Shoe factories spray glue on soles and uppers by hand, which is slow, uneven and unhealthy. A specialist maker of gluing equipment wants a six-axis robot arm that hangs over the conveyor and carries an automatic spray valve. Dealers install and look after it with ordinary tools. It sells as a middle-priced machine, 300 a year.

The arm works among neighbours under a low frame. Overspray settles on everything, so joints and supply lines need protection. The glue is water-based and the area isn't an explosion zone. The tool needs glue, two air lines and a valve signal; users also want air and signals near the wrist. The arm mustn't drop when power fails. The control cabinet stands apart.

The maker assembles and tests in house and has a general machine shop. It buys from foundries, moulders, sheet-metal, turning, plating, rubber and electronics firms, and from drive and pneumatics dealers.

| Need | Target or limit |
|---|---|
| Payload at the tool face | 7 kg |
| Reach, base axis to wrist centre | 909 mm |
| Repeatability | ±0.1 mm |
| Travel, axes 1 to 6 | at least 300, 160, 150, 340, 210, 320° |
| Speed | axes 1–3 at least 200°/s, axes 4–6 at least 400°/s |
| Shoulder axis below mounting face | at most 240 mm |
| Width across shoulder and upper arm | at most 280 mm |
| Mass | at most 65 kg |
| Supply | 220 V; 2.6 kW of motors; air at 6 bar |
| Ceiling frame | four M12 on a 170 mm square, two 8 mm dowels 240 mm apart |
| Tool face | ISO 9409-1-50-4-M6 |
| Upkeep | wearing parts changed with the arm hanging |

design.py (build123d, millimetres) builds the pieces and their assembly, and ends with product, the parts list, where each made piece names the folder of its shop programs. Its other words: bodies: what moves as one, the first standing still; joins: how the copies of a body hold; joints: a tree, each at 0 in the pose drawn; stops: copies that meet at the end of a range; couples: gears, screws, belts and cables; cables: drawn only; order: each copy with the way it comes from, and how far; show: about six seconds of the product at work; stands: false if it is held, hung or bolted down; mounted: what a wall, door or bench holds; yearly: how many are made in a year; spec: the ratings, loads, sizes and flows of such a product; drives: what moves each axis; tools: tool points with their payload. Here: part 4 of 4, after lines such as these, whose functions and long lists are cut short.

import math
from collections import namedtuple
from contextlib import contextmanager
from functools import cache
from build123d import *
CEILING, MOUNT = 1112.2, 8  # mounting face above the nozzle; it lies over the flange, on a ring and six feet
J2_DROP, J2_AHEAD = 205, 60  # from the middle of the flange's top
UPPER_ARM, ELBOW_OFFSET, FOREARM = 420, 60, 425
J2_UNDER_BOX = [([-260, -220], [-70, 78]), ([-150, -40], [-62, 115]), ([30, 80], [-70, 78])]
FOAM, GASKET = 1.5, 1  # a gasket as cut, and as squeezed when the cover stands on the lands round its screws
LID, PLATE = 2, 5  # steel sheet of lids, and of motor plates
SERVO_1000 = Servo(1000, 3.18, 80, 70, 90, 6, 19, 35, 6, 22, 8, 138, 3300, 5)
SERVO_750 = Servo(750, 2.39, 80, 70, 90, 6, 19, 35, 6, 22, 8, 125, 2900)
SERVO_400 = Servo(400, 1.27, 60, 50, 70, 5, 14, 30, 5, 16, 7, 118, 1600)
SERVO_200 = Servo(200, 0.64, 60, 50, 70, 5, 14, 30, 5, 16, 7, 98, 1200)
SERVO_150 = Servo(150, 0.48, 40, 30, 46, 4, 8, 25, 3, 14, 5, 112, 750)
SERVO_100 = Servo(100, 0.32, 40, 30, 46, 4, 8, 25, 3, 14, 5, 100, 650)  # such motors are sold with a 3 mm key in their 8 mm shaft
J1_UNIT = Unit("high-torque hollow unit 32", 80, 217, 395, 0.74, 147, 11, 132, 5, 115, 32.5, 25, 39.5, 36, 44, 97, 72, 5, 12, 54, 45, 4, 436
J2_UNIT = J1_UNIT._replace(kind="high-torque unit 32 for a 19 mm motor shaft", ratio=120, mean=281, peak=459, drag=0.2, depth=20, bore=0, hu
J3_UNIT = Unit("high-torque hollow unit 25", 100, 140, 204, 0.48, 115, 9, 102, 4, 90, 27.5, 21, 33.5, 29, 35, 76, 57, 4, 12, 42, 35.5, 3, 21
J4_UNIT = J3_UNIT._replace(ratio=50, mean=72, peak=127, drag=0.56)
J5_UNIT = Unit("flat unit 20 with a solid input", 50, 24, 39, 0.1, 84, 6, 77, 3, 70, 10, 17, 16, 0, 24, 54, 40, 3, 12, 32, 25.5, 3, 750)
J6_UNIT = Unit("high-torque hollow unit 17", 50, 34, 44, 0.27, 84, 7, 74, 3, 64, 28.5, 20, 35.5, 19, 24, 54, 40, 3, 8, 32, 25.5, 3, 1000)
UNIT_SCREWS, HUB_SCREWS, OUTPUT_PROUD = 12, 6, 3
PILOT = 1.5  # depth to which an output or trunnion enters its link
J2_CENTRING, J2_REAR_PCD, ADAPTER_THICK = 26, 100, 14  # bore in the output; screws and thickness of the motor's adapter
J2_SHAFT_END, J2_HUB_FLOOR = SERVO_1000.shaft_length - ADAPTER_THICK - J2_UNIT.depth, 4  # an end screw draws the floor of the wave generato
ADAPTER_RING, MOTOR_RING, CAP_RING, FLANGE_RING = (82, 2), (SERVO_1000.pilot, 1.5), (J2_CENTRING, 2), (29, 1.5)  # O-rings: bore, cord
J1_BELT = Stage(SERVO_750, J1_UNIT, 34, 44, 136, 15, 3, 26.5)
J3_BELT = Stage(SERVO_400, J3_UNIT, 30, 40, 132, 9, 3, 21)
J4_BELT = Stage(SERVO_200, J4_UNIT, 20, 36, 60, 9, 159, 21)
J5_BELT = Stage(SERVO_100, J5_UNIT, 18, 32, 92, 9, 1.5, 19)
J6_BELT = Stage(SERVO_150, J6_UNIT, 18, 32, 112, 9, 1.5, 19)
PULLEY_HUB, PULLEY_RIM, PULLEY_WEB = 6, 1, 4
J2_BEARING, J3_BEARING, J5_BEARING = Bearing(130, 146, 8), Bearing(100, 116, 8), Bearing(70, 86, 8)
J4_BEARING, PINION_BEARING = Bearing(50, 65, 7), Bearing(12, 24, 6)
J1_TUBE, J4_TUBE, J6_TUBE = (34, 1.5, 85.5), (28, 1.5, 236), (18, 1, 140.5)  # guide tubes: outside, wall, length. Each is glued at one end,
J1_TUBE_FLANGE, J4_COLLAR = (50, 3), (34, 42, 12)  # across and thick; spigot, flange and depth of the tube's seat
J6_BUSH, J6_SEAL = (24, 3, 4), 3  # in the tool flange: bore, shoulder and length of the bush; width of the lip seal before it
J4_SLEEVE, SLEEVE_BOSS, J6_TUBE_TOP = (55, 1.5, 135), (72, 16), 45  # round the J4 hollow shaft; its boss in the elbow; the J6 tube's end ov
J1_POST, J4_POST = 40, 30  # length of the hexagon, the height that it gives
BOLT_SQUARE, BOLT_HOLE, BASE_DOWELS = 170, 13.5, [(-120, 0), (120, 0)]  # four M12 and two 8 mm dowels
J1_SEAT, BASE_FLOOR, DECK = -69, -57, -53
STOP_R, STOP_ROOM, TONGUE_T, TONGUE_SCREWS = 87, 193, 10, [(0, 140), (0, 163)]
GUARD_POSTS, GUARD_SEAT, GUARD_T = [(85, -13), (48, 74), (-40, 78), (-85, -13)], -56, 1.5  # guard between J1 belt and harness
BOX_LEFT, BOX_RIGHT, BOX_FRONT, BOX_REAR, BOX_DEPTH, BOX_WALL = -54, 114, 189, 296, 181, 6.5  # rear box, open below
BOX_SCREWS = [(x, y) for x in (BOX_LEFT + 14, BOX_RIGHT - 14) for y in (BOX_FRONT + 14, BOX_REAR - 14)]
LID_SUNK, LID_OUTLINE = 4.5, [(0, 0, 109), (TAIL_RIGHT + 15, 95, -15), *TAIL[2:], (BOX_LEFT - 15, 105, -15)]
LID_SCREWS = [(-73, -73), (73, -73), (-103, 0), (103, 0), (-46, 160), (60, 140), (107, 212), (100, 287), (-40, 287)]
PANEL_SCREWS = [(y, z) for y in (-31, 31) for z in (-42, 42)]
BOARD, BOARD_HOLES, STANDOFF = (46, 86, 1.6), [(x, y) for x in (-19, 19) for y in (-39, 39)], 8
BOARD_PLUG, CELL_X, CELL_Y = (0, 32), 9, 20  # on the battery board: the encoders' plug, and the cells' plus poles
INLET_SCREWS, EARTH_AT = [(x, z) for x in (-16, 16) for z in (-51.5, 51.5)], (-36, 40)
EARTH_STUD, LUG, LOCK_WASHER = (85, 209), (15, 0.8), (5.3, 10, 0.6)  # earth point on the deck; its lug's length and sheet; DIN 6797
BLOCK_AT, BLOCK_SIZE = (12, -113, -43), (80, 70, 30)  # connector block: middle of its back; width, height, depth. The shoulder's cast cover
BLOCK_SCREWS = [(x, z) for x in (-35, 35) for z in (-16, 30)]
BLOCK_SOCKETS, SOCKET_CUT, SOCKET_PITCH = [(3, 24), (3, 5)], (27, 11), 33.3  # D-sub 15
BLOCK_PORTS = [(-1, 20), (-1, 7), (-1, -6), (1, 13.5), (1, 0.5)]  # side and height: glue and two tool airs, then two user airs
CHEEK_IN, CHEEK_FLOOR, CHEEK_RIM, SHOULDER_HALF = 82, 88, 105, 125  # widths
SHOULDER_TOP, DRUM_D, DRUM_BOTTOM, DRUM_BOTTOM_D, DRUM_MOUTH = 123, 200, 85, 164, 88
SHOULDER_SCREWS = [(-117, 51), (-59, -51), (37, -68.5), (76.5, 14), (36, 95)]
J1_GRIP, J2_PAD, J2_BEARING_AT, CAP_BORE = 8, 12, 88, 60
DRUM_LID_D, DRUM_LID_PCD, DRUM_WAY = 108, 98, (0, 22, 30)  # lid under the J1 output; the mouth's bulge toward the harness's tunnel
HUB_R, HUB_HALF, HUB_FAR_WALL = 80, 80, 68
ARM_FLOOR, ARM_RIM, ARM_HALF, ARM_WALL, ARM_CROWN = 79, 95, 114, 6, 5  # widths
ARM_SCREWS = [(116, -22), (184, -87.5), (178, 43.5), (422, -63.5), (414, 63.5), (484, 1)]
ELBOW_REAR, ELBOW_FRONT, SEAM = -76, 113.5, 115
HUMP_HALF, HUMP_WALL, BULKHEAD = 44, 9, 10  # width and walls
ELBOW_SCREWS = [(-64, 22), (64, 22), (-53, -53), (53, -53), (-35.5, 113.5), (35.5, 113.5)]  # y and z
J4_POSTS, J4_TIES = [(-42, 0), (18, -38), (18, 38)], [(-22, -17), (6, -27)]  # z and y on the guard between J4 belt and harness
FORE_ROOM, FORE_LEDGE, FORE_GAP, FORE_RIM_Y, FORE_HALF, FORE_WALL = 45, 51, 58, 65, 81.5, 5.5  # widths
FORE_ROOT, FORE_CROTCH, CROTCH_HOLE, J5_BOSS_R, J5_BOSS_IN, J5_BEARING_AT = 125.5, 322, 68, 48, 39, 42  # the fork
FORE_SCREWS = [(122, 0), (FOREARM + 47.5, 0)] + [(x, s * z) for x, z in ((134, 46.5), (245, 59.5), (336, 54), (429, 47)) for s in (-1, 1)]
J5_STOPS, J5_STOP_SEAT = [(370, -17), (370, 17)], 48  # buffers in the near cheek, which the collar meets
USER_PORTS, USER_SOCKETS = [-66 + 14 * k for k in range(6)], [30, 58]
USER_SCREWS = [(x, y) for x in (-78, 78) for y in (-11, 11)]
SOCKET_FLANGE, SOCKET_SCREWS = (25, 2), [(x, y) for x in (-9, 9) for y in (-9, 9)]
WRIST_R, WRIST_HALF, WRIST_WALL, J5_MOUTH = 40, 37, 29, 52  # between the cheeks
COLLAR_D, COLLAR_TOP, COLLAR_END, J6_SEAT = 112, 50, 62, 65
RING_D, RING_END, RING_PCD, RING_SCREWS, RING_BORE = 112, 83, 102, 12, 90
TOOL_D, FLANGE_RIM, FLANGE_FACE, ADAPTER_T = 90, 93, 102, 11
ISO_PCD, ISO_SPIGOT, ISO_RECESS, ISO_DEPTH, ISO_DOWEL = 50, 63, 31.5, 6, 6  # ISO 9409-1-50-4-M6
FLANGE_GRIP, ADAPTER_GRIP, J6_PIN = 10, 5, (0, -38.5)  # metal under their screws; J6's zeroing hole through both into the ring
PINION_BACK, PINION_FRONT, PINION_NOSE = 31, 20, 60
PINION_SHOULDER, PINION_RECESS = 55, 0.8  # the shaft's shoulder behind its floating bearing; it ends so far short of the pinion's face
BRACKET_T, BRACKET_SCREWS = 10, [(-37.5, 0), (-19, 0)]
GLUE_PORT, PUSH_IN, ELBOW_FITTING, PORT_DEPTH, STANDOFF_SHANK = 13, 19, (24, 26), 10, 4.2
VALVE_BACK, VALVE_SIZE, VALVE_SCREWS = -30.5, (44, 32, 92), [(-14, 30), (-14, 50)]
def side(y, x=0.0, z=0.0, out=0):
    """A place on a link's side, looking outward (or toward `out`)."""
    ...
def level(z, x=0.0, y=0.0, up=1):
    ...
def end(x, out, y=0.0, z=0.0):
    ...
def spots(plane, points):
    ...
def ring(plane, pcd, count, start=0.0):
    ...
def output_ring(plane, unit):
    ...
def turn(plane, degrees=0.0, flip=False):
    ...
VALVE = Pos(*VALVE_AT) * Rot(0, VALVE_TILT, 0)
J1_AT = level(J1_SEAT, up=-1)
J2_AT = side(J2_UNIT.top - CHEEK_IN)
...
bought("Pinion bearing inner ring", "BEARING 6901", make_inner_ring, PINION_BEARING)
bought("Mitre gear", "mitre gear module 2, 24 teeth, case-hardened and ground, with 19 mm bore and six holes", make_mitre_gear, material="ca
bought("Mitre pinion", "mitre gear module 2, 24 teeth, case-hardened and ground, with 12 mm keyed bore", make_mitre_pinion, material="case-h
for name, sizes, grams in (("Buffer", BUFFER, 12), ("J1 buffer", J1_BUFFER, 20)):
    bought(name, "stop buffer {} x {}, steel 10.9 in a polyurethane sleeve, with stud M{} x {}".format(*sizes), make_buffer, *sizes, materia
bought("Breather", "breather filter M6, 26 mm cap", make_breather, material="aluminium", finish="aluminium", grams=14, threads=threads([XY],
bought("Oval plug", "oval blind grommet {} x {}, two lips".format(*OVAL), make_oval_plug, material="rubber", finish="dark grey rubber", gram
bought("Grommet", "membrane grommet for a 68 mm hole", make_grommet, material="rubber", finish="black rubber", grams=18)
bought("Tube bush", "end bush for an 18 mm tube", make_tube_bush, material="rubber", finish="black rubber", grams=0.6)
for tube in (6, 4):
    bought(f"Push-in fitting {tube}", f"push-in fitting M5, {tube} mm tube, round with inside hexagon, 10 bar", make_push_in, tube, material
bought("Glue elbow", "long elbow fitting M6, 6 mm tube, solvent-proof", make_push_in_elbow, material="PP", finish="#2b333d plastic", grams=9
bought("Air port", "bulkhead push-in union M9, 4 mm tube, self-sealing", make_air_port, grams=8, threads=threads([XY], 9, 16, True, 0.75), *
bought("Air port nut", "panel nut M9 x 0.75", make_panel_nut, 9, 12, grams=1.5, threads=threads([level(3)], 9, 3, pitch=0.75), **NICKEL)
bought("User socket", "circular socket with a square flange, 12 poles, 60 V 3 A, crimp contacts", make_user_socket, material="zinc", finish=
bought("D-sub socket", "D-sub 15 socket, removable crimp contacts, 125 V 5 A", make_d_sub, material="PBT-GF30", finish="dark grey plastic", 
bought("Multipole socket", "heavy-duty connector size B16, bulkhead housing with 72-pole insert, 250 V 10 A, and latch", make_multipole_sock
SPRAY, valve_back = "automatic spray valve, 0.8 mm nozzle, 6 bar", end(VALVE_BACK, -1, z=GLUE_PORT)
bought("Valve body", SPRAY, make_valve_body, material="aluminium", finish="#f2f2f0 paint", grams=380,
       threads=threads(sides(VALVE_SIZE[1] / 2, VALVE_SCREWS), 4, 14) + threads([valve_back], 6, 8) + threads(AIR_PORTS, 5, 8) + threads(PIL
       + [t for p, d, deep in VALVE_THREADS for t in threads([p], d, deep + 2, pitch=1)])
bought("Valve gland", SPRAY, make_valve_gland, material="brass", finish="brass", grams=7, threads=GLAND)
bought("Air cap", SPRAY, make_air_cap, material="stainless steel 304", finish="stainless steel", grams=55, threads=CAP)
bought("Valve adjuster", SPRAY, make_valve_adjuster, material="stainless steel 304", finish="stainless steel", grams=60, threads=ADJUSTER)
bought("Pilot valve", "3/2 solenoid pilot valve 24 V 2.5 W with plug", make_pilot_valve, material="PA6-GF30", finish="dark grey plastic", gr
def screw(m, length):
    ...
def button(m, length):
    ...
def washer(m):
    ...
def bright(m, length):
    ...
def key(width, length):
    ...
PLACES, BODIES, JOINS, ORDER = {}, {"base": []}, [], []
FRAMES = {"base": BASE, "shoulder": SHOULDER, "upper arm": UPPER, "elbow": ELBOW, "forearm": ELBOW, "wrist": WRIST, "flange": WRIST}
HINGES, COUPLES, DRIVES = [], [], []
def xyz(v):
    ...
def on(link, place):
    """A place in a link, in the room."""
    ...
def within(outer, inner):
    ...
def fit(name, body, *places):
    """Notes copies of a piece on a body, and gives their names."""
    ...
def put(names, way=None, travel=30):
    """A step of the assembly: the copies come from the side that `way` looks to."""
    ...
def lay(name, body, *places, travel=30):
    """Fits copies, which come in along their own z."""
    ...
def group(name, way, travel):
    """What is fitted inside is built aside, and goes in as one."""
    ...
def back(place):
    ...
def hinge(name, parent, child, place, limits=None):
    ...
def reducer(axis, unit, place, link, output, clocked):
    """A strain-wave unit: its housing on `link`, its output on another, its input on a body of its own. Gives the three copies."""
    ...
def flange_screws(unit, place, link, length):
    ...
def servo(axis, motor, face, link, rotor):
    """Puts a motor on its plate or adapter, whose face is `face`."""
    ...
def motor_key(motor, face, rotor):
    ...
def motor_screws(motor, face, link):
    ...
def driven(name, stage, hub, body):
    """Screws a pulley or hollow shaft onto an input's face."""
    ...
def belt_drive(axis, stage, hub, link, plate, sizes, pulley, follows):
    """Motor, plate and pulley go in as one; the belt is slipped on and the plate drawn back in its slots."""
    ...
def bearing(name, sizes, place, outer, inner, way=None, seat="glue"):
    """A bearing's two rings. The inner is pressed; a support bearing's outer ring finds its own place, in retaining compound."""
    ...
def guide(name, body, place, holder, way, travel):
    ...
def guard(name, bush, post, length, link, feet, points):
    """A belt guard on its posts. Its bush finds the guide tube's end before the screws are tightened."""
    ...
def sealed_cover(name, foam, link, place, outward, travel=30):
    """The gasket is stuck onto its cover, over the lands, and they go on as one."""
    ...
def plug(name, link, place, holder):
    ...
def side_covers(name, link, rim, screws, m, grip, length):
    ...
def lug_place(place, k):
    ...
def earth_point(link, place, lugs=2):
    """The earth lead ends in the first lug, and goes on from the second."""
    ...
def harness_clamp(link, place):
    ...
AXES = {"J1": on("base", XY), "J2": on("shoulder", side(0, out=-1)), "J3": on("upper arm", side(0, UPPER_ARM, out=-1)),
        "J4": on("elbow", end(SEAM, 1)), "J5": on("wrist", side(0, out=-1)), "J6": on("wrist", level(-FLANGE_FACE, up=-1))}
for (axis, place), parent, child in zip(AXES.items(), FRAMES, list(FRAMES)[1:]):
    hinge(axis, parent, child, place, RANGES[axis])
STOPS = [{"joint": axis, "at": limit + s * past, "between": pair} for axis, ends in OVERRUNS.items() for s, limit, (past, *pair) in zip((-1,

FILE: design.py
def build_j1():
    """Shoulder and upper arm are joined on the bench, since the rear box bars the J2 motor's way; in service J1 is turned aside to change that motor."""
    seat, hub, drum = on("base", J1_AT), on("base", J1_HUB), on("shoulder", level(J1_OUT, -J2_AHEAD, up=-1))
    lid = drum.offset(J1_OUT - DRUM_BOTTOM)
    put(fit("Base", "base", on("base", XY)))
    tongue = on("base", level(J1_SEAT - TONGUE_T))
    put(fit("Stop tongue", "base", tongue), seat)
    lay(screw(5, 12), "base", *(within(tongue, p) for p in TONGUE_HEADS))
    with group("shoulder", seat, 60):
        put(fit("Shoulder", "shoulder", on("shoulder", XY)))
        lay("J1 buffer", "shoulder", on("shoulder", J1_STOP))
        with group("J1 reducer", hub, 30):
            put(reducer("J1", J1_UNIT, seat, "base", "shoulder", (seat, back(hub).offset(J1_UNIT.low))))
            lay("J1 nut ring", "base", seat.offset(J1_UNIT.thick))
            lay(screw(5, J1_UNIT.thick + PLATE), "base", *(on("base", p) for p in j1_screws(J1_SEAT, True)))
        lay(screw(5, 16), "shoulder", *output_ring(drum.offset(J1_GRIP), J1_UNIT))
        guide("J1 guide tube", "shoulder", back(drum.offset(J1_GRIP)), "Shoulder-1", drum, J1_TUBE[2] + 10)
        lay("Shoulder lid", "shoulder", lid)
        lay(button(3, 8), "shoulder", *ring(lid.offset(LID), DRUM_LID_PCD, 4, 45))
        build_j2()
    lay(screw(5, 25), "base", *(on("base", p) for p in J1_HEADS), travel=80)
    belt_drive("J1", J1_BELT, hub, "base", "J1 motor plate", J1_PLATE, driven("J1 pulley", J1_BELT, hub, "J1 input"), "J1 input")
    guard("Belt guard", "J1 cable bush", "Guard post", J1_POST, "base", on("base", level(GUARD_SEAT)), GUARD_POSTS)


def build_j2():
    seat, pad, trunnion = on("upper arm", J2_AT), on("shoulder", side(-CHEEK_IN - J2_PAD)), on("upper arm", side(HUB_HALF - PILOT))
    rear = back(seat.offset(-J2_UNIT.depth))
    face = back(rear.offset(ADAPTER_THICK))
    with group("upper arm", on("upper arm", end(0, 1)), 190):
        put(fit("Upper arm", "upper arm", on("upper arm", XY)))
        with group("J2 reducer", seat, 90):
            put(reducer("J2", J2_UNIT, seat, "upper arm", "shoulder", (on("shoulder", J2_AT), seat)))
            lay("O-ring", "upper arm", rear.offset(-gland(ADAPTER_RING)[1] / 2))
            lay("J2 motor adapter", "upper arm", rear)
            lay(screw(5, 16), "upper arm", *ring(rear.offset(ADAPTER_THICK - 5.5), J2_REAR_PCD, 4))
            lay("Motor O-ring", "upper arm", face.offset(gland(MOTOR_RING)[1] / 2))
            lay("Cap O-ring", "shoulder", seat.offset(J2_UNIT.top + CAP_GAP - gland(CAP_RING)[1] / 2))
        flange_screws(J2_UNIT, seat.offset(J2_UNIT.thick), "upper arm", 20)
        for place in J2_STOPS:
            lay("Buffer", "upper arm", on("upper arm", place))
        lay(screw(8, 12), "upper arm", on("upper arm", SLING))
    lay("J2 centring cap", "shoulder", pad)
    lay(screw(5, 25), "shoulder", *output_ring(pad.offset(CAP_FLANGE), J2_UNIT))
    with group("J2 motor", rear, 170):
        put(servo("J2", SERVO_1000, face, "upper arm", "J2 input"))
        motor_key(SERVO_1000, face, "J2 input")
    motor_screws(SERVO_1000, face, "upper arm")
    lay(screw(SERVO_1000.end_screw, 12), "J2 input", seat.offset(J2_SHAFT_END + J2_HUB_FLOOR), travel=60)
    lay("Grease plug", "shoulder", pad.offset(CAP_FLANGE))
    with group("J2 trunnion", trunnion, 50):
        put(fit("J2 trunnion", "upper arm", trunnion))
        bearing("J2 bearing", J2_BEARING, trunnion.offset(J2_RISE), ("shoulder", "Shoulder-1"), ("upper arm", "J2 trunnion-1"))
    lay(screw(4, 30), "upper arm", *ring(trunnion.offset(J2_RISE + J2_BEARING.width + TRUNNION_LIP), J2_TRUNNION[1], TRUNNION_SCREWS))


def build_j3():
    seat, hub, trunnion = on("upper arm", J3_AT), on("upper arm", J3_HUB), on("elbow", side(HUMP_HALF - PILOT, 0, ELBOW_OFFSET))
    inner = on("elbow", side(HUMP_WALL - HUMP_HALF, 0, ELBOW_OFFSET, out=1))
    lay("Buffer", "upper arm", on("upper arm", J3_STOP))
    with group("elbow", on("elbow", level(0, up=-1)), 170):
        put(fit("Elbow", "elbow", on("elbow", XY)))
        lay("Buffer", "elbow", on("elbow", ELBOW_STOP))
        lay(button(4, 6), "elbow", on("elbow", DRAIN))
    put(reducer("J3", J3_UNIT, seat, "upper arm", "elbow", (inner.offset(PILOT - HUMP_WALL - J3_UNIT.top), back(hub).offset(J3_UNIT.low))), hub, 70)
    flange_screws(J3_UNIT, back(seat), "upper arm", 16)
    lay(screw(4, 16), "elbow", *output_ring(inner, J3_UNIT), travel=140)
    with group("J3 trunnion", trunnion, 65):
        put(fit("J3 trunnion", "elbow", trunnion))
        bearing("J3 bearing", J3_BEARING, trunnion.offset(J3_RISE), ("upper arm", "Upper arm-1"), ("elbow", "J3 trunnion-1"))
    lay(screw(4, 25), "elbow", *ring(trunnion.offset(J3_RISE + J3_BEARING.width + TRUNNION_LIP), J3_TRUNNION[1], TRUNNION_SCREWS), travel=60)
    belt_drive("J3", J3_BELT, hub, "upper arm", "J3 motor plate", J3_PLATE, driven("J3 pulley", J3_BELT, hub, "J3 input"), "J3 input")

def build_j4():
    seat, hub, root = on("elbow", J4_AT), on("elbow", J4_HUB), on("forearm", end(FORE_ROOT, 1))
    put(reducer("J4", J4_UNIT, seat, "elbow", "forearm", (seat, back(hub).offset(J4_UNIT.low))), seat, 70)
    flange_screws(J4_UNIT, seat.offset(J4_UNIT.thick), "elbow", 16)
    guide("J4 sleeve", "elbow", back(seat.offset(-J4_UNIT.depth)), "Elbow-1", hub, J4_SLEEVE[2] + 20)
    with group("J4 shaft", hub, 160):
        shaft = put(fit("J4 hollow shaft", "J4 input", hub))
        bearing("J4 bearing", J4_BEARING, on("elbow", end(ELBOW_REAR + J4_BEARING.width, -1)), ("elbow", "Elbow-1"), ("J4 input", shaft[0]))
    lay(screw(3, 8), "J4 input", *ring(hub.offset(PULLEY_WEB), J4_UNIT.hub_pcd, HUB_SCREWS), travel=175)
    belt_drive("J4", J4_BELT, hub, "elbow", "J4 motor plate", J4_PLATE, shaft, "J4 input")
    put(fit("Forearm", "forearm", on("forearm", XY)), seat)
    lay(screw(4, 16), "forearm", *output_ring(root, J4_UNIT))
    guide("J4 tube collar", "forearm", root, "Forearm-1", root, 20)
    guide("J4 guide tube", "forearm", back(root.offset(J4_COLLAR[2] - COLLAR_SPIGOT)), "J4 tube collar-1", hub, J4_TUBE[2] + 10)
    guard("J4 belt guard", "J4 cable bush", "J4 guard post", J4_POST, "elbow", on("elbow", end(ELBOW_REAR, -1)), J4_POSTS)
    lay("Buffer", "forearm", *(on("forearm", side(-J5_STOP_SEAT, x, z, out=1)) for x, z in J5_STOPS))
    lay("Grommet", "forearm", on("forearm", end(FORE_CROTCH, 1)))


def build_wrist():
    seat, trunnion, inner = on("forearm", J5_AT), on("wrist", side(WRIST_HALF - PILOT)), on("wrist", side(-WRIST_WALL, out=1))
    j5_hub, j6_hub, j6_seat, apex = on("forearm", J5_HUB), on("forearm", J6_HUB), on("wrist", J6_AT), on("wrist", level(0, up=-1))
    put(fit("Wrist body", "wrist", on("wrist", XY)), apex, 110)
    put(reducer("J5", J5_UNIT, seat, "forearm", "wrist", (inner.offset(WRIST_WALL - WRIST_HALF + PILOT - J5_UNIT.top), back(j5_hub).offset(J5_UNIT.low))), j5_hub, 50)
    flange_screws(J5_UNIT, back(seat), "forearm", 12)
    lay(screw(3, 12), "wrist", *output_ring(inner, J5_UNIT), travel=110)
    centre = j6_hub.offset(-PINION_FLANGE)
    with group("J5 trunnion", trunnion, 70):
        put(fit("J5 trunnion", "wrist", trunnion))
        bearing("J5 bearing", J5_BEARING, trunnion.offset(J5_RISE), ("forearm", "Forearm-1"), ("wrist", "J5 trunnion-1"))
        for y, way, held in ((PINION_BACK, back(centre), "press"), (PINION_SHOULDER - PINION_BEARING.width, centre, "glue")):
            bearing("Pinion bearing", PINION_BEARING, centre.offset(y), ("wrist", "J5 trunnion-1"), ("J6 pinion", "Pinion shaft-1"), way, held)
            if y == PINION_BACK:
                lay("Pinion spacer", "J6 pinion", centre.offset(y + PINION_BEARING.width))
        JOINS.append([lay("Lip seal", "wrist", centre.offset(PINION_NOSE - J6_SEAL))[0], "J5 trunnion-1", "press"])
        lay("Pinion shaft", "J6 pinion", j6_hub, travel=55)
        lay("Pinion shim", "J6 pinion", back(centre.offset(PINION_BACK)))
        lay(key(*PINION_KEY), "J6 pinion", Plane(j6_hub.location * PINION_KEYWAY.offset(-0.6 * PINION_KEY[0]).location), travel=10)
        pinion = put(fit("Mitre pinion", "J6 pinion", centre), back(centre))
        lay("Shaft washer", "J6 pinion", back(centre.offset(PINION_FRONT)))
        lay(screw(4, 12), "J6 pinion", back(centre.offset(PINION_FRONT - PLATE)))
    lay(screw(3, 20), "wrist", *ring(trunnion.offset(J5_RISE + J5_BEARING.width + TRUNNION_LIP - 2.5), J5_TRUNNION[1], TRUNNION_SCREWS))
    with group("J6 reducer", j6_seat, 60):
        put(reducer("J6", J6_UNIT, j6_seat, "wrist", "flange", (j6_seat, j6_seat)))
        gear = put(fit("Mitre gear", "J6 input", apex), back(apex))
        lay(screw(3, 8), "J6 input", *ring(back(j6_seat.offset(-J6_UNIT.low - PULLEY_WEB)), J6_UNIT.hub_pcd, HUB_SCREWS))
    flange_screws(J6_UNIT, j6_seat.offset(J6_UNIT.thick), "wrist", 12)
    hinge("J6 pinion", "wrist", "J6 pinion", centre)
    COUPLES.append({"follows": "J6 pinion", "drive": "J6 input", "ratio": -1, "between": pinion + gear})
    guide("J6 guide tube", "wrist", apex.offset(-J6_TUBE_TOP), "Wrist body-1", back(apex), J6_TUBE[2] + 10)
    JOINS.append([lay("Tube bush", "wrist", back(apex).offset(J6_TUBE_TOP), travel=10)[0], "J6 guide tube-1", "press"])
    lay("Wrist ring", "wrist", apex.offset(COLLAR_END))
    lay(bright(3, 25), "wrist", *ring_screws(apex.offset(RING_END - 1)))
    output = apex.offset(J6_OUT)
    with group("tool flange", output, 30):
        flange = put(fit("Tool flange", "flange", output))
        JOINS.append([lay("Dowel", "flange", *ring(AXES["J6"].offset(-6), ISO_PCD, 1))[0], flange[0], "press"])  # while the bare flange lies on the press's table
        put(fit("Flange O-ring", "flange", output.offset(gland(FLANGE_RING)[1] / 2)), back(output))
        for name, z in (("J6 tube bush", J6_BUSH[1]), ("Lip seal", J6_BUSH[1] + J6_BUSH[2])):
            JOINS.append([lay(name, "flange", output.offset(z))[0], flange[0], "press"])
    lay(screw(3, 16), "flange", *output_ring(output.offset(FLANGE_GRIP), J6_UNIT))
    lay("Grease plug", "wrist", on("wrist", WRIST_FILLER))
    belt_drive("J5", J5_BELT, j5_hub, "forearm", "Wrist motor plate", WRIST_PLATE, driven("Wrist pulley", J5_BELT, j5_hub, "J5 input"), "J5 input")
    belt_drive("J6", J6_BELT, j6_hub, "forearm", "Wrist motor plate", WRIST_PLATE, driven("Wrist pulley", J6_BELT, j6_hub, "J6 pinion"), "J6 pinion")


def build_connections():
    user, block, inlet, panel = on("forearm", USER), on("base", BLOCK), on("base", INLET), on("base", PANEL)
    with group("user plate", user, 40):
        put(fit("User plate", "forearm", user))
        lay("Air port", "forearm", *spots(user.offset(LID), [(x, 0) for x in USER_PORTS]))
        lay("Air port nut", "forearm", *(turn(p, 30) for p in spots(back(user), [(x, 0) for x in USER_PORTS])))
        sockets = spots(user.offset(LID), [(x, 0) for x in USER_SOCKETS])
        lay("User socket", "forearm", *sockets)
        lay(bright(3, 6), "forearm", *(p for socket in sockets for p in spots(socket.offset(SOCKET_FLANGE[1]), SOCKET_SCREWS)))
    lay(button(3, 8), "forearm", *spots(user.offset(LID), USER_SCREWS))
    with group("connector block", block, 40):
        put(fit("Connector block", "base", block))
        for k, (s, _) in enumerate(BLOCK_PORTS):
            lay("Push-in fitting 6", "base", within(block, port(k, False)))
            lay("Push-in fitting 4" if s > 0 else "Push-in fitting 6", "base", within(block, port(k, True)))
        sockets = spots(block.offset(BLOCK_SIZE[2]), BLOCK_SOCKETS)
        lay("D-sub socket", "base", *sockets)
        lay(button(3, 6), "base", *(p for socket in sockets for p in spots(socket.offset(1), [(-SOCKET_PITCH / 2, 0), (SOCKET_PITCH / 2, 0)])))
    lay(screw(4, 30), "base", *spots(block.offset(BLOCK_SIZE[2] - 6), BLOCK_SCREWS), travel=40)
    lay("Multipole socket", "base", inlet)
    lay(screw(4, 12), "base", *spots(inlet.offset(4), INLET_SCREWS))
    lay(washer(5), "base", *spots(inlet, [EARTH_AT]))
    lay(screw(5, 8), "base", *spots(inlet.offset(WASHER[5][2]), [EARTH_AT]))
    earth_point("base", EARTH)
    earth_point("shoulder", SHOULDER_EARTH)
    earth_point("upper arm", ARM_EARTH)
    earth_point("elbow", ELBOW_EARTH)
    earth_point("forearm", FORE_EARTH, 1)
    with group("battery panel", panel, 40):
        put(fit("Battery panel", "base", panel))
        posts = put(fit("Standoff", "base", *spots(back(panel.offset(LID)), BOARD_HOLES)), panel, 15)
        JOINS.extend([post, "Battery panel-1", "press"] for post in posts)
        board = back(panel.offset(LID - STANDOFF))
        lay("Battery board", "base", board)
        lay(button(3, 6), "base", *spots(board.offset(BOARD[2]), BOARD_HOLES))
    lay(button(4, 8), "base", *spots(panel.offset(LID), PANEL_SCREWS))
    harness_clamp("shoulder", SHOULDER_CLAMP)
    harness_clamp("upper arm", ARM_CLAMP)


def close_up():
    """The harness is drawn in before this. The J1 and J4 belts ring it, so its contacts are unlatched and it is drawn back to change them.
    With the robot mounted, the J1 belt is gauged through the deck, and tightened through the box's cover; the J1 motor comes out that way too."""
    lid, rear, box = on("base", level(MOUNT - LID_SUNK)), on("elbow", end(ELBOW_REAR, -1)), on("base", level(-BOX_DEPTH - LID))
    put(fit("Box cover", "base", box), back(box))
    lay(button(4, 8), "base", *map(back, spots(box, BOX_SCREWS)))
    plug("Oval plug", "base", J1_GAUGE, "Base-1")
    plug("Blind plug", "upper arm", J3_PIN_HOLE, "Upper arm-1")
    lay("Base lid", "base", lid)
    lay(button(4, 8), "base", *spots(lid.offset(LID), LID_SCREWS))
    side_covers("shoulder", "shoulder", CHEEK_RIM, SHOULDER_SCREWS, 4, SHOULDER_GRIP, 12)
    side_covers("arm", "upper arm", ARM_RIM, ARM_SCREWS, 4, ARM_GRIP, 16)
    side_covers("forearm", "forearm", FORE_RIM_Y, FORE_SCREWS, 3, FORE_GRIP, 10)
    sealed_cover("Elbow cover", "Elbow gasket", "elbow", rear.offset(GASKET - FOAM), rear, 45)
    lay(screw(4, 16), "elbow", *spots(rear.offset(GASKET + ELBOW_GRIP), [(z, y) for y, z in ELBOW_SCREWS]), travel=80)
    lay("Breather", "elbow", on("elbow", BREATHER), travel=10)


def build_tool():
    flange, valve = AXES["J6"], on("flange", Plane(VALVE))
    at_valve = lambda places: [Plane(valve.location * p.location) for p in places]
    with group("tool adapter", flange, 30):
        put(fit("Tool adapter", "flange", flange))
        put(fit("Tool bracket", "flange", on("flange", side(BRACKET_T / 2, out=-1))), flange)
        lay(screw(5, 16), "flange", *spots(back(flange.offset(ADAPTER_T - ADAPTER_GRIP)), BRACKET_SCREWS))
    lay(screw(6, 12), "flange", *ring(flange.offset(ADAPTER_GRIP), ISO_PCD, 4, 45))
    earth_point("flange", TOOL_EARTH, 1)
    with group("spray valve", on("flange", side(-1)), 30):
        put([copy for name in ("Valve body", "Valve gland", "Air cap", "Valve adjuster") for copy in fit(name, "flange", valve)])
        lay("Glue elbow", "flange", *at_valve([valve_back]))
        put(fit("Pilot valve", "flange", valve), at_valve([valve_back])[0], 5)
        lay(screw(3, 25), "flange", *at_valve([p.offset(19) for p in PILOT_SCREWS]))
        lay("Push-in fitting 6", "flange", *at_valve(AIR_PORTS))
    lay(screw(4, 20), "flange", *(on("flange", p.offset(BRACKET_T)) for p in VALVE_HOLES))


for stage_of_work in (build_j1, build_j3, build_j4, build_wrist, build_connections, close_up, build_tool):
    stage_of_work()


def placed(name):
    piece = SHAPES[name]()
    return [place * piece for place in PLACES[name]]


# ---- Harness
# Four looms run up the arm. Each is a line of points (x, y, z, roll) by link; a cable keeps its lane in its loom.
# They are held only at the belt guards and the two clamps, and twist freely between these; they fill half the bore of the J1 and J4 guide tubes.
# The J2 motor's cable lies in a wide spiral over the looms, next to the cover, and winds in toward the encoder's cap as the arm swings forward.
# The braided sleeves, ties, plugs and the foam wraps under the clamps are not drawn, and the supply hoses stop beside the base

MOTOR_LOOM = {
    "base": [(63, 246, -92, -55), (77, 231, -59, -65), (77, 228, -44, -50), (26, 152, -4, -30), (17, 139, -5, -40), (-1, 91, -7, -65), (1, 64, -5, -40), (7, 14, -6, 25), (9, -2, -48, 90)],
    "shoulder": [(-53, -4, 138, 25), (-52, 12, 96, -45), (-43, 50, 96, -10), (-44, 65, 102, 10), (-52, 88, 105, 20), (-64, 116, 45, 30), (-55, 115, 28, 45), (-39, 106, -4, 40)],
    "upper arm": [(16, 107, -31, 35), (43, 97, -8, -5), (56, 18, 18, 10), (65, 11, 21, 15), (182, 60, -43, -80), (215, 81, -44, -70), (288, 91, -35, 60), (374, 90, -28, -105), (403, 74, -14, -100)],
}
WRIST_LOOM = {
    "base": [(71, 260, -120, 0), (78, 230, -15, -45), (72, 222, -9, -125), (24, 182, -8, -55), (5, 164, -8, -10), (-41, 83, -4, 110), (-44, 49, -3, 160), (-4, 10, -9, 105), (2, 7, -62, 75)],
    "shoulder": [(-58, 5, 130, 50), (-59, 17, 98, 5), (-58, 46, 94, -20), (-57, 61, 98, -25), (-61, 84, 99, -20), (-65, 108, 32, -10), (-61, 107, 19, -55), (-45, 106, -17, -70)],
    "upper arm": [(32, 112, -32, -80), (45, 101, 10, -45), (50, 41, 30, -15), (127, 20, 3, 50), (137, 28, -4, 5), (209, 77, -30, -15), (340, 94, -23, -20), (354, 94, -22, 20), (407, 73, 0, 70)],
    "elbow": [(22, 41, 62, 55), (34, 26, 60, 55), (53, -5, 49, 85), (49, -48, -25, 80), (16, -46, -35, 50), (-1, -46, -36, 20), (-16, -48, -35, 0), (-133, -35, -23, -25), (-133, -21, -15, -15), (-54, 2, -6, 55), (-34, 2, -6, 75)],
    "forearm": [(103, 1, -7, 60), (127, 3, -7, 80), (152, 11, -2, 135)],
}
TOOL_LOOM = {
    "base": [(-11, -49, -7, -25), (-10, -36, -4, -55), (-9, -8, -7, -105), (-7, 2, -56, -180)],
    "shoulder": [(-67, -1, 134, 150), (-69, 10, 97, 70), (-73, 30, 92, 20), (-75, 70, 104, -15), (-75, 87, 101, -40), (-77, 103, 87, -70), (-82, 109, 36, -60), (-74, 115, 17, -20), (-44, 106, -35, 15), (27, 107, -46, 30)],
    "upper arm": [(22, 106, 41, 35), (-4, 65, 49, 20), (4, 20, 51, -10), (52, -3, 47, 0), (139, 39, 16, 20), (158, 55, 4, 40), (211, 83, -19, 80), (287, 93, -18, 120), (369, 83, -6, 170), (404, 57, 4, -150)],
    "elbow": [(11, 39, 65, -120), (26, 16, 56, -80), (33, 5, 52, -50), (53, -34, 4, 35), (44, -31, -26, 60), (-61, -44, -25, 110), (-74, -50, -23, 155), (-137, -40, -8, -100), (-136, -9, -1, -50), (-71, 5, 3, 5), (-48, 4, 4, 25)],
    "forearm": [(90, 5, 4, 10), (140, 4, 7, 25), (176, 15, 32, 5), (196, 19, 46, -15), (239, 19, 46, -35), (252, 18, 39, 0), (335, 7, -4, 70), (348, 23, -4, 75), (360, 39, 11, 65), (368, 37, 40, 60)],
    "wrist": [(-24, 18, 68, 50), (-6, 4, 59, 25), (0, 0, 10, -5), (0, 0, -21, -25)],
    "flange": [(0, 0, -78, -75), (0, 0, -109, -110)],
}
USER_LOOM = {
    "base": [(37, -61, -18, -115), (36, -49, -11, -85), (3, -11, -9, -45), (-4, -8, -24, 5)],
    "shoulder": [(-66, -7, 164, 40), (-71, -4, 97, 30), (-84, 4, 92, 20), (-93, 51, 101, -20), (-90, 74, 104, 5), (-88, 95, 95, 40), (-92, 113, 41, 95), (-90, 112, 20, 115), (-60, 113, -33, 160), (11, 106, -66, -145), (47, 109, -42, -110)],
    "upper arm": [(-3, 102, 51, -50), (-10, 91, 49, -40), (16, -12, 50, 35), (78, -12, 42, 65), (138, 24, 28, 90), (178, 59, 9, 125), (188, 67, 2, 165), (310, 96, -1, -140), (362, 90, 3, -120), (401, 61, 13, -85)],
    "elbow": [(17, 40, 75, -55), (26, 20, 71, -25), (29, -1, 60, 15), (26, -17, 36, 60), (21, -26, 24, 100), (-59, -41, -12, -170), (-72, -52, -11, -145), (-128, -52, 4, -40), (-129, -15, 5, 10), (-76, -5, 4, 20), (-56, -6, 2, 10)],
    "forearm": [(111, -6, 1, -35), (134, -7, 0, -20)],
}
# Where a cable runs alone: points before its loom, and after it
BRANCHES = {
    "J1": ([], [("base", 49, 221, -161)]),
    "J2": ([], [("base", 78, 220, -19), ("base", 75, 211, -9), ("base", 43, 139, -9), ("base", 53, 100, -9), ("base", 53, 85, -8), ("base", 7, -7, -20), ("base", 2, -9, -53), ("shoulder", -57, -10, 139), ("shoulder", -47, 3, 98), ("shoulder", -32, 44, 97), ("shoulder", -31, 57, 102), ("shoulder", -32, 71, 105), ("shoulder", -47, 101, 93), ("shoulder", -50, 105, 87), ("shoulder", -42, 116, 24), ("shoulder", -46, 116, -27), ("shoulder", 7, 116, -63), ("upper arm", 36, 116, 43), ("upper arm", 1, 114, 46)]),
    "J3": ([], [("upper arm", 143, -10, 33), ("upper arm", 176, 5, 30)]),
    "J4": ([], [("elbow", -1, 48, 61)]),
    "J5": ([], [("forearm", 196, 23, 32), ("forearm", 250, 33, 45)]),
    "J6": ([], [("forearm", 204, -14, 43)]),
    "glue": ([("base", -16, -62, -10)], [("flange", -23, -35, -148), ("flange", -37, -34, -162)]),
    "fan air": ([("base", -10, -81, -33)], [("flange", 23, -6, -129), ("flange", 28, -15, -138)]),
    "pilot air": ([("base", -11, -81, -46)], [("flange", 19, -8, -132), ("flange", 23, -11, -144)]),
    "valve": ([("base", 10, -102, -20)], []),
    "user air 1": ([("base", 36, -72, -30)], [("forearm", 160, -5, -13)]),
    "user air 2": ([("base", 32, -72, -29)], [("forearm", 163, -7, -8)]),
    "user signals 1": ([("base", 22, -93, -30)], [("forearm", 193, -14, -24), ("forearm", 220, -9, -26)]),
    "user signals 2": ([("base", 27, -94, -27)], [("forearm", 199, -26, -24), ("forearm", 245, -15, -25)]),
    "battery": ([], [("base", 80, 249, -147)]),
    "earth": ([], [("base", 100, 260, -73), ("base", 103, 249, -65)]),
    "shoulder earth": ([], [("shoulder", -14, 106, 48), ("shoulder", -8, 105, 70)]),
    "arm earth": ([("shoulder", -32, 108, 88), ("shoulder", -31, 103, 45)], [("upper arm", 209, 99, -27)]),
    "elbow earth": ([("upper arm", 197, 99, -6), ("upper arm", 223, 106, -39)], [("elbow", -72, -56, -27)]),
    "forearm earth": ([("elbow", -82, -37, -24)], [("forearm", 179, -56, -33)]),
    "tool earth": ([("base", 79, 258, -4), ("base", 50, 203, -19), ("base", 51, 186, -15), ("base", 47, 40, 1), ("base", 54, -51, -6), ("base", 19, -98, -25)], [("flange", -13, 8, -129)]),
}


def heading(before, point, after):
    a, b = point - before, after - point
    return (a / a.length**2 + b / b.length**2).normalized()


def spot(link, *point):
    return link, (FRAMES[link] * Pos(*point)).position


def lane(loom, u, v, stop=None, start=0):
    """The points of the lane that lies u and v off a loom's middle, between two of its points."""
    middle = [(*spot(link, *point), roll) for link, points in loom.items() for *point, roll in points]
    line = [2 * middle[0][1] - middle[1][1], *(p for _, p, _ in middle), 2 * middle[-1][1] - middle[-2][1]]
    across, points = Vector(1, 0, 0), []
    for k, (link, p, roll) in enumerate(middle):
        along = heading(*line[k : k + 3])
        across = (across - along * across.dot(along)).normalized()
        points.append((link, turn(Plane(p, across, along), roll).from_local_coords((u, v))))
    return points[start:stop]


def cable(d, finish, start, way, stop):
    """From one plug to another; a plug is a link, and a plane that looks along the cable that leaves it."""
    (first, a), (last, b) = ((link, on(link, place)) for link, place in (start, stop))
    line = [a.origin, *(p for _, p in way), b.origin]
    through = [(first, a.origin, a.z_dir), *((link, p, heading(*line[k : k + 3])) for k, (link, p) in enumerate(way)), (last, b.origin, -b.z_dir)]
    return {"d": d, "finish": finish, "through": [[link, [round(c, 1) for c in p], [round(c, 3) for c in t]] for link, p, t in through]}


def pole(u, v):
    return "base", spots(back(INLET.offset(-14)), [(u, v)])[0]


def motor_plug(link, face, motor, hand):
    return link, within(face, plug_place(motor, hand))


def block_port(k, inside=True):
    return "base", within(BLOCK, port(k, inside)).offset(PUSH_IN)


def lug_end(link, place, k=0):
    return link, within(lug_place(place, k), end(LUG[0], 1, z=2.4))

def d_sub_end(k, u):
    return "base", spots(back(spots(BLOCK.offset(BLOCK_SIZE[2] - 9), BLOCK_SOCKETS)[k]), [(u, 0)])[0]


def user_end(x, deep):
    return "forearm", spots(back(USER.offset(LID - deep)), [(x, 0)])[0]


def valve_end(place):
    return "flange", within(Plane(VALVE), place)


POWER, SIGNAL, EARTHING = "orange rubber", "grey rubber", "green and yellow plastic"
EARTH_LANE = (WRIST_LOOM, 0, 3.5)
RUNS = {  # diameter, finish, from, loom with lane and stretch, to
    "J1": (8.5, POWER, pole(-9, -24), None, motor_plug("base", J1_MOTOR, SERVO_750, -1)),
    "J2": (8.5, POWER, pole(9, 10), None, motor_plug("upper arm", side(J2_MOTOR_AT), SERVO_1000, 1)),
    "J3": (7, POWER, pole(0, 10), (MOTOR_LOOM, 3.5, 0, 20), motor_plug("upper arm", J3_MOTOR, SERVO_400, -1)),
    "J4": (7, POWER, pole(-8, 10), (MOTOR_LOOM, -3.5, 0), motor_plug("elbow", J4_MOTOR, SERVO_200, 1)),
    "J5": (6.5, POWER, pole(-4, -6), (WRIST_LOOM, -3.3, 0), motor_plug("forearm", J5_MOTOR, SERVO_100, -1)),
    "J6": (6.5, POWER, pole(4, -6), (WRIST_LOOM, 3.3, 0), motor_plug("forearm", J6_MOTOR, SERVO_150, 1)),
    "glue": (6, "#e8e8e4 plastic", block_port(0), (TOOL_LOOM, -3.6, -2), valve_end(level(GLUE_PORT + ELBOW_FITTING[1], VALVE_BACK - ELBOW_FITTING[0]))),
    "fan air": (6, "#2f6fa8 plastic", block_port(1), (TOOL_LOOM, 2.4, -2), valve_end(AIR_PORTS[0].offset(PUSH_IN))),
    "pilot air": (6, "black plastic", block_port(2), (TOOL_LOOM, -0.6, 3.2), valve_end(AIR_PORTS[1].offset(PUSH_IN))),
    "valve": (4, "black rubber", d_sub_end(0, -7), (TOOL_LOOM, 4.5, 2.6), valve_end(PILOT_GLAND)),
    "user air 1": (4, "#2f6fa8 plastic", block_port(3), (USER_LOOM, -2, -2.5), user_end(USER_PORTS[0], 16)),
    "user air 2": (4, "#2f6fa8 plastic", block_port(4), (USER_LOOM, 2, -2.5), user_end(USER_PORTS[1], 16)),
    "user signals 1": (5, SIGNAL, d_sub_end(0, 7), (USER_LOOM, -2.5, 2), user_end(USER_SOCKETS[0], 15)),
    "user signals 2": (5, SIGNAL, d_sub_end(1, 7), (USER_LOOM, 2.5, 2), user_end(USER_SOCKETS[1], 15)),
    "battery": (4, SIGNAL, pole(2, -22), None, ("base", spots(back(PANEL.offset(LID - STANDOFF - BOARD[2] - 7)), [BOARD_PLUG])[0])),
    "earth": (3, EARTHING, pole(10, -34), None, lug_end("base", EARTH)),
    "shoulder earth": (3, EARTHING, pole(0, -13), (*EARTH_LANE, 15), lug_end("shoulder", SHOULDER_EARTH)),
    "arm earth": (3, EARTHING, lug_end("shoulder", SHOULDER_EARTH, 1), (*EARTH_LANE, 22, 16), lug_end("upper arm", ARM_EARTH)),
    "elbow earth": (3, EARTHING, lug_end("upper arm", ARM_EARTH, 1), (*EARTH_LANE, 33, 23), lug_end("elbow", ELBOW_EARTH)),
    "forearm earth": (3, EARTHING, lug_end("elbow", ELBOW_EARTH, 1), (*EARTH_LANE, 39, 33), lug_end("forearm", FORE_EARTH)),
    "tool earth": (3, EARTHING, lug_end("base", EARTH, 1), (TOOL_LOOM, -5, 2.3), lug_end("flange", TOOL_EARTH)),
}
CABLES = []
for name, (d, finish, start, loom, stop) in RUNS.items():
    before, after = ([spot(*point) for point in points] for points in BRANCHES[name])
    CABLES.append(cable(d, finish, start, before + (lane(*loom) if loom else []) + after, stop))

# The supply hoses lie round the base: a point on the way, and where each is led off
SUPPLY_HOSES = [((-92, -96, -26), (-132, -26, -30)), ((-90, -98, -36), (-128, -24, -36)), ((-84, -100, -48), (-108, -30, -44)), ((118, -96, -32), (160, -38, -31)), ((100, -100, -44), (112, -24, -44))]
for k, (bend, tip) in enumerate(SUPPLY_HOSES):
    CABLES.append(cable(6, "black rubber", block_port(k, False), [spot("base", *bend)], ("base", Plane(tip, z_dir=Vector(bend) - Vector(tip)))))


if __name__ == "__main__":
    assembly = Compound(children=[
        *placed("Base"),  # Base
        *placed("Shoulder"),  # Shoulder
        *placed("Upper arm"),  # Upper arm
        *placed("Elbow"),  # Elbow
        *placed("Forearm"),  # Forearm
        *placed("Wrist body"),  # Wrist body
        *placed("Near shoulder cover"),  # Near shoulder cover
        *placed("Far shoulder cover"),  # Far shoulder cover
        *placed("Near arm cover"),  # Near arm cover
        *placed("Far arm cover"),  # Far arm cover
        *placed("Near forearm cover"),  # Near forearm cover
        *placed("Far forearm cover"),  # Far forearm cover
        *placed("Elbow cover"),  # Elbow cover
        *placed("Shoulder gasket"),  # Shoulder gasket
        *placed("Arm gasket"),  # Arm gasket
        *placed("Forearm gasket"),  # Forearm gasket
        *placed("Elbow gasket"),  # Elbow gasket
        *placed("Base lid"),  # Base lid
        *placed("Shoulder lid"),  # Shoulder lid
        *placed("Belt guard"),  # Belt guard
        *placed("J4 belt guard"),  # J4 belt guard
        *placed("Box cover"),  # Box cover
        *placed("Battery panel"),  # Battery panel
        *placed("User plate"),  # User plate
        *placed("Shaft washer"),  # Shaft washer
        *placed("Harness clamp"),  # Harness clamp
        *placed("J1 nut ring"),  # J1 nut ring
        *placed("Nut bar"),  # Nut bar
        *placed("Stop tongue"),  # Stop tongue
        *placed("J1 motor plate"),  # J1 motor plate
        *placed("J3 motor plate"),  # J3 motor plate
        *placed("J4 motor plate"),  # J4 motor plate
        *placed("Wrist motor plate"),  # Wrist motor plate
        *placed("Connector block"),  # Connector block
        *placed("Tool bracket"),  # Tool bracket
        *placed("Battery board"),  # Battery board
        *placed("J1 guide tube"),  # J1 guide tube
        *placed("J4 guide tube"),  # J4 guide tube
        *placed("J4 sleeve"),  # J4 sleeve
        *placed("J6 guide tube"),  # J6 guide tube
        *placed("J4 tube collar"),  # J4 tube collar
        *placed("J1 cable bush"),  # J1 cable bush
        *placed("J4 cable bush"),  # J4 cable bush
        *placed("J6 tube bush"),  # J6 tube bush
        *placed("J1 pulley"),  # J1 pulley
        *placed("J3 pulley"),  # J3 pulley
        *placed("Wrist pulley"),  # Wrist pulley
        *placed("J4 hollow shaft"),  # J4 hollow shaft
        *placed("J2 trunnion"),  # J2 trunnion
        *placed("J3 trunnion"),  # J3 trunnion
        *placed("J5 trunnion"),  # J5 trunnion
        *placed("J2 motor adapter"),  # J2 motor adapter
        *placed("J2 centring cap"),  # J2 centring cap
        *placed("Pinion shaft"),  # Pinion shaft
        *placed("Pinion spacer"),  # Pinion spacer
        *placed("Wrist ring"),  # Wrist ring
        *placed("Tool flange"),  # Tool flange
        *placed("Tool adapter"),  # Tool adapter
        *placed("Dowel"),  # Dowel
        *placed("Standoff"),  # Standoff
        *placed("Guard post"),  # Guard post
        *placed("J4 guard post"),  # J4 guard post
        *placed("Earth lug"),  # Earth lug
        *placed("Lock washer"),  # Lock washer
        *placed("O-ring"),  # O-ring
        *placed("Motor O-ring"),  # Motor O-ring
        *placed("Cap O-ring"),  # Cap O-ring
        *placed("Flange O-ring"),  # Flange O-ring
        *placed("Lip seal"),  # Lip seal
        *placed("Grease plug"),  # Grease plug
        *placed("Pinion shim"),  # Pinion shim
        *placed("Blind plug"),  # Blind plug
        *placed("Pinion bearing outer ring"),  # Pinion bearing outer ring
        *placed("Pinion bearing inner ring"),  # Pinion bearing inner ring
        *placed("Mitre gear"),  # Mitre gear
        *placed("Mitre pinion"),  # Mitre pinion
        *placed("Buffer"),  # Buffer
        *placed("J1 buffer"),  # J1 buffer
        *placed("Breather"),  # Breather
        *placed("Oval plug"),  # Oval plug
        *placed("Grommet"),  # Grommet
        *placed("Tube bush"),  # Tube bush
        *placed("Push-in fitting 6"),  # Push-in fitting 6
        *placed("Push-in fitting 4"),  # Push-in fitting 4
        *placed("Glue elbow"),  # Glue elbow
        *placed("Air port"),  # Air port
        *placed("Air port nut"),  # Air port nut
        *placed("User socket"),  # User socket
        *placed("D-sub socket"),  # D-sub socket
        *placed("Multipole socket"),  # Multipole socket
        *placed("Valve body"),  # Valve body
        *placed("Valve gland"),  # Valve gland
        *placed("Air cap"),  # Air cap
        *placed("Valve adjuster"),  # Valve adjuster
        *placed("Pilot valve"),  # Pilot valve
        *placed("Screw M5x12"),  # Screw M5x12
        *placed("J1 reducer housing"),  # J1 reducer housing
        *placed("J1 reducer output"),  # J1 reducer output
        *placed("J1 reducer input"),  # J1 reducer input
        *placed("Screw M5x16"),  # Screw M5x16
        *placed("Button screw M3x8"),  # Button screw M3x8
        *placed("J2 reducer housing"),  # J2 reducer housing
        *placed("J2 reducer output"),  # J2 reducer output
        *placed("J2 reducer input"),  # J2 reducer input
        *placed("Screw M5x20"),  # Screw M5x20
        *placed("Screw M8x12"),  # Screw M8x12
        *placed("Screw M5x25"),  # Screw M5x25
        *placed("Servo 1000 W"),  # Servo 1000 W
        *placed("Servo 1000 W rotor"),  # Servo 1000 W rotor
        *placed("Key 6x22"),  # Key 6x22
        *placed("Screw M6x16"),  # Screw M6x16
        *placed("J2 bearing outer ring"),  # J2 bearing outer ring
        *placed("J2 bearing inner ring"),  # J2 bearing inner ring
        *placed("Screw M4x30"),  # Screw M4x30
        *placed("Screw M4x10"),  # Screw M4x10
        *placed("Pulley 34 x 15"),  # Pulley 34 x 15
        *placed("Servo 750 W"),  # Servo 750 W
        *placed("Servo 750 W rotor"),  # Servo 750 W rotor
        *placed("Set screw M4x6"),  # Set screw M4x6
        *placed("J1 belt"),  # J1 belt
        *placed("Button screw M4x8"),  # Button screw M4x8
        *placed("Button screw M4x6"),  # Button screw M4x6
        *placed("J3 reducer housing"),  # J3 reducer housing
        *placed("J3 reducer output"),  # J3 reducer output
        *placed("J3 reducer input"),  # J3 reducer input
        *placed("Screw M4x16"),  # Screw M4x16
        *placed("J3 bearing outer ring"),  # J3 bearing outer ring
        *placed("J3 bearing inner ring"),  # J3 bearing inner ring
        *placed("Screw M4x25"),  # Screw M4x25
        *placed("Screw M3x8"),  # Screw M3x8
        *placed("Pulley 30 x 9"),  # Pulley 30 x 9
        *placed("Servo 400 W"),  # Servo 400 W
        *placed("Servo 400 W rotor"),  # Servo 400 W rotor
        *placed("Key 5x16"),  # Key 5x16
        *placed("Washer M5"),  # Washer M5
        *placed("J3 belt"),  # J3 belt
        *placed("J4 reducer housing"),  # J4 reducer housing
        *placed("J4 reducer output"),  # J4 reducer output
        *placed("J4 reducer input"),  # J4 reducer input
        *placed("J4 bearing outer ring"),  # J4 bearing outer ring
        *placed("J4 bearing inner ring"),  # J4 bearing inner ring
        *placed("Pulley 20 x 9"),  # Pulley 20 x 9
        *placed("Servo 200 W"),  # Servo 200 W
        *placed("Servo 200 W rotor"),  # Servo 200 W rotor
        *placed("J4 belt"),  # J4 belt
        *placed("J5 reducer housing"),  # J5 reducer housing
        *placed("J5 reducer output"),  # J5 reducer output
        *placed("J5 reducer input"),  # J5 reducer input
        *placed("Screw M3x12"),  # Screw M3x12
        *placed("J5 bearing outer ring"),  # J5 bearing outer ring
        *placed("J5 bearing inner ring"),  # J5 bearing inner ring
        *placed("Key 4x8"),  # Key 4x8
        *placed("Screw M3x20"),  # Screw M3x20
        *placed("J6 reducer housing"),  # J6 reducer housing
        *placed("J6 reducer output"),  # J6 reducer output
        *placed("J6 reducer input"),  # J6 reducer input
        *placed("Bright screw M3x25"),  # Bright screw M3x25
        *placed("Screw M3x16"),  # Screw M3x16
        *placed("Pulley 18 x 9"),  # Pulley 18 x 9
        *placed("Servo 100 W"),  # Servo 100 W
        *placed("Servo 100 W rotor"),  # Servo 100 W rotor
        *placed("Key 3x14"),  # Key 3x14
        *placed("Set screw M3x4"),  # Set screw M3x4
        *placed("Washer M4"),  # Washer M4
        *placed("Screw M4x12"),  # Screw M4x12
        *placed("J5 belt"),  # J5 belt
        *placed("Servo 150 W"),  # Servo 150 W
        *placed("Servo 150 W rotor"),  # Servo 150 W rotor
        *placed("J6 belt"),  # J6 belt
        *placed("Bright screw M3x6"),  # Bright screw M3x6
        *placed("Button screw M3x6"),  # Button screw M3x6
        *placed("Screw M5x8"),  # Screw M5x8
        *placed("Screw M4x8"),  # Screw M4x8
        *placed("Screw M3x10"),  # Screw M3x10
        *placed("Screw M6x12"),  # Screw M6x12
        *placed("Screw M3x25"),  # Screw M3x25
        *placed("Screw M4x20"),  # Screw M4x20
    ])

product = {
    "name": "Ceiling-mounted six-axis spray robot",
    "yearly": 300,
    "pieces": PIECES,
    "bodies": BODIES,
    "joins": JOINS,
    "joints": HINGES,
    "stops": STOPS,
    "couples": COUPLES,
    "drives": DRIVES,
    "tools": [{"on": "Tool flange-1", "at": xyz(AXES["J6"].origin), "payload_kg": 7}],
    # Rails, all from the cabinet through the multipole socket. The cabinet holds the 16 A breaker, and each drive guards its motor by current and time:
    #   200 V three-phase from six servo drives, one to each motor by its own hybrid cable: J1 4.4 A and J2 5.7 A (14 and 17 A peak, 1.0 mm2, two poles a phase),
    #     J3 2.6 A (8 A) and J4 1.6 A (5 A) on 0.5 mm2, J5 1 A (3 A) and J6 1.3 A (4 A) on 0.34 mm2.
    #   24 V 3 A for the six spring brakes (0.3 to 0.5 A each), switched by each drive's brake output, on a pair of the same cable.
    #   5 V 0.15 A from each drive to its absolute encoder, with its serial pair, in the same cable.
    #   3.6 V 0.2 mA from the battery board to the encoders' back-up poles, by the battery lead; each cell has a diode against charging, and 100 ohms limit a short.
    #   Protective earth to the base and to the shoulder, and from there from lug to lug to upper arm, elbow and forearm, on 1.5 mm2; each motor has its own earth core too.
    #     A lead from the base's lug bonds the tool, and with it the flange, against static charge from the spray.
    # Through the D-subs of the connector block: 24 V 0.1 A from a cabinet output to the pilot valve, and 24 V 2 A user signals to the forearm's sockets.
    # The stop buttons on pendant and cabinet open both safe-torque-off channels of all drives, and cut the 24 V of brakes and pilot valve.
    "cables": CABLES,
    "order": ORDER,
    "show": [
        {"move": {"J1": -40, "J2": 30, "J3": -15, "J5": -15, "J6": 90}, "seconds": 1.2},
        {"move": {"J1": -15, "J2": 45, "J3": 0, "J4": 35, "J5": -35, "J6": 180}, "seconds": 1},
        {"move": {"J1": 25, "J2": 40, "J3": -10, "J4": -35, "J5": -25, "J6": 30}, "seconds": 1.2},
        {"move": {"J1": 35, "J2": 15, "J3": -20, "J4": 0, "J5": 20, "J6": -180}, "seconds": 1.3},
        {"move": {"J1": 0, "J2": 0, "J3": 0, "J4": 0, "J5": 0, "J6": 0}, "seconds": 1.3},
    ],
    "stands": False,
    "mounted": ["Base-1"],
    "spec": {
        "grams": 51500,
        "volts": 220,  # supply and power are those of the cabinet, which is left out
        "watts": 2600,
        "coupled_limits": [{"J1": j1, "J2": j2} for j1, j2 in J2_UNDER_BOX],
        "mates": [["Base-1", f"holes {BOLT_SQUARE}"], ["Tool flange-1", f"PCD {ISO_PCD}"]],
        # Glue, fan air and user air pass the block as the pilot air does, and run on in their hoses; only this passage is listed
        "flows": [{"of": "air", "bar": 6, "bore": 2.5, **{mouth: xyz(on(*block_port(2, mouth == "out")).offset(-2).origin) for mouth in ("in", "out")}}],
    },
}
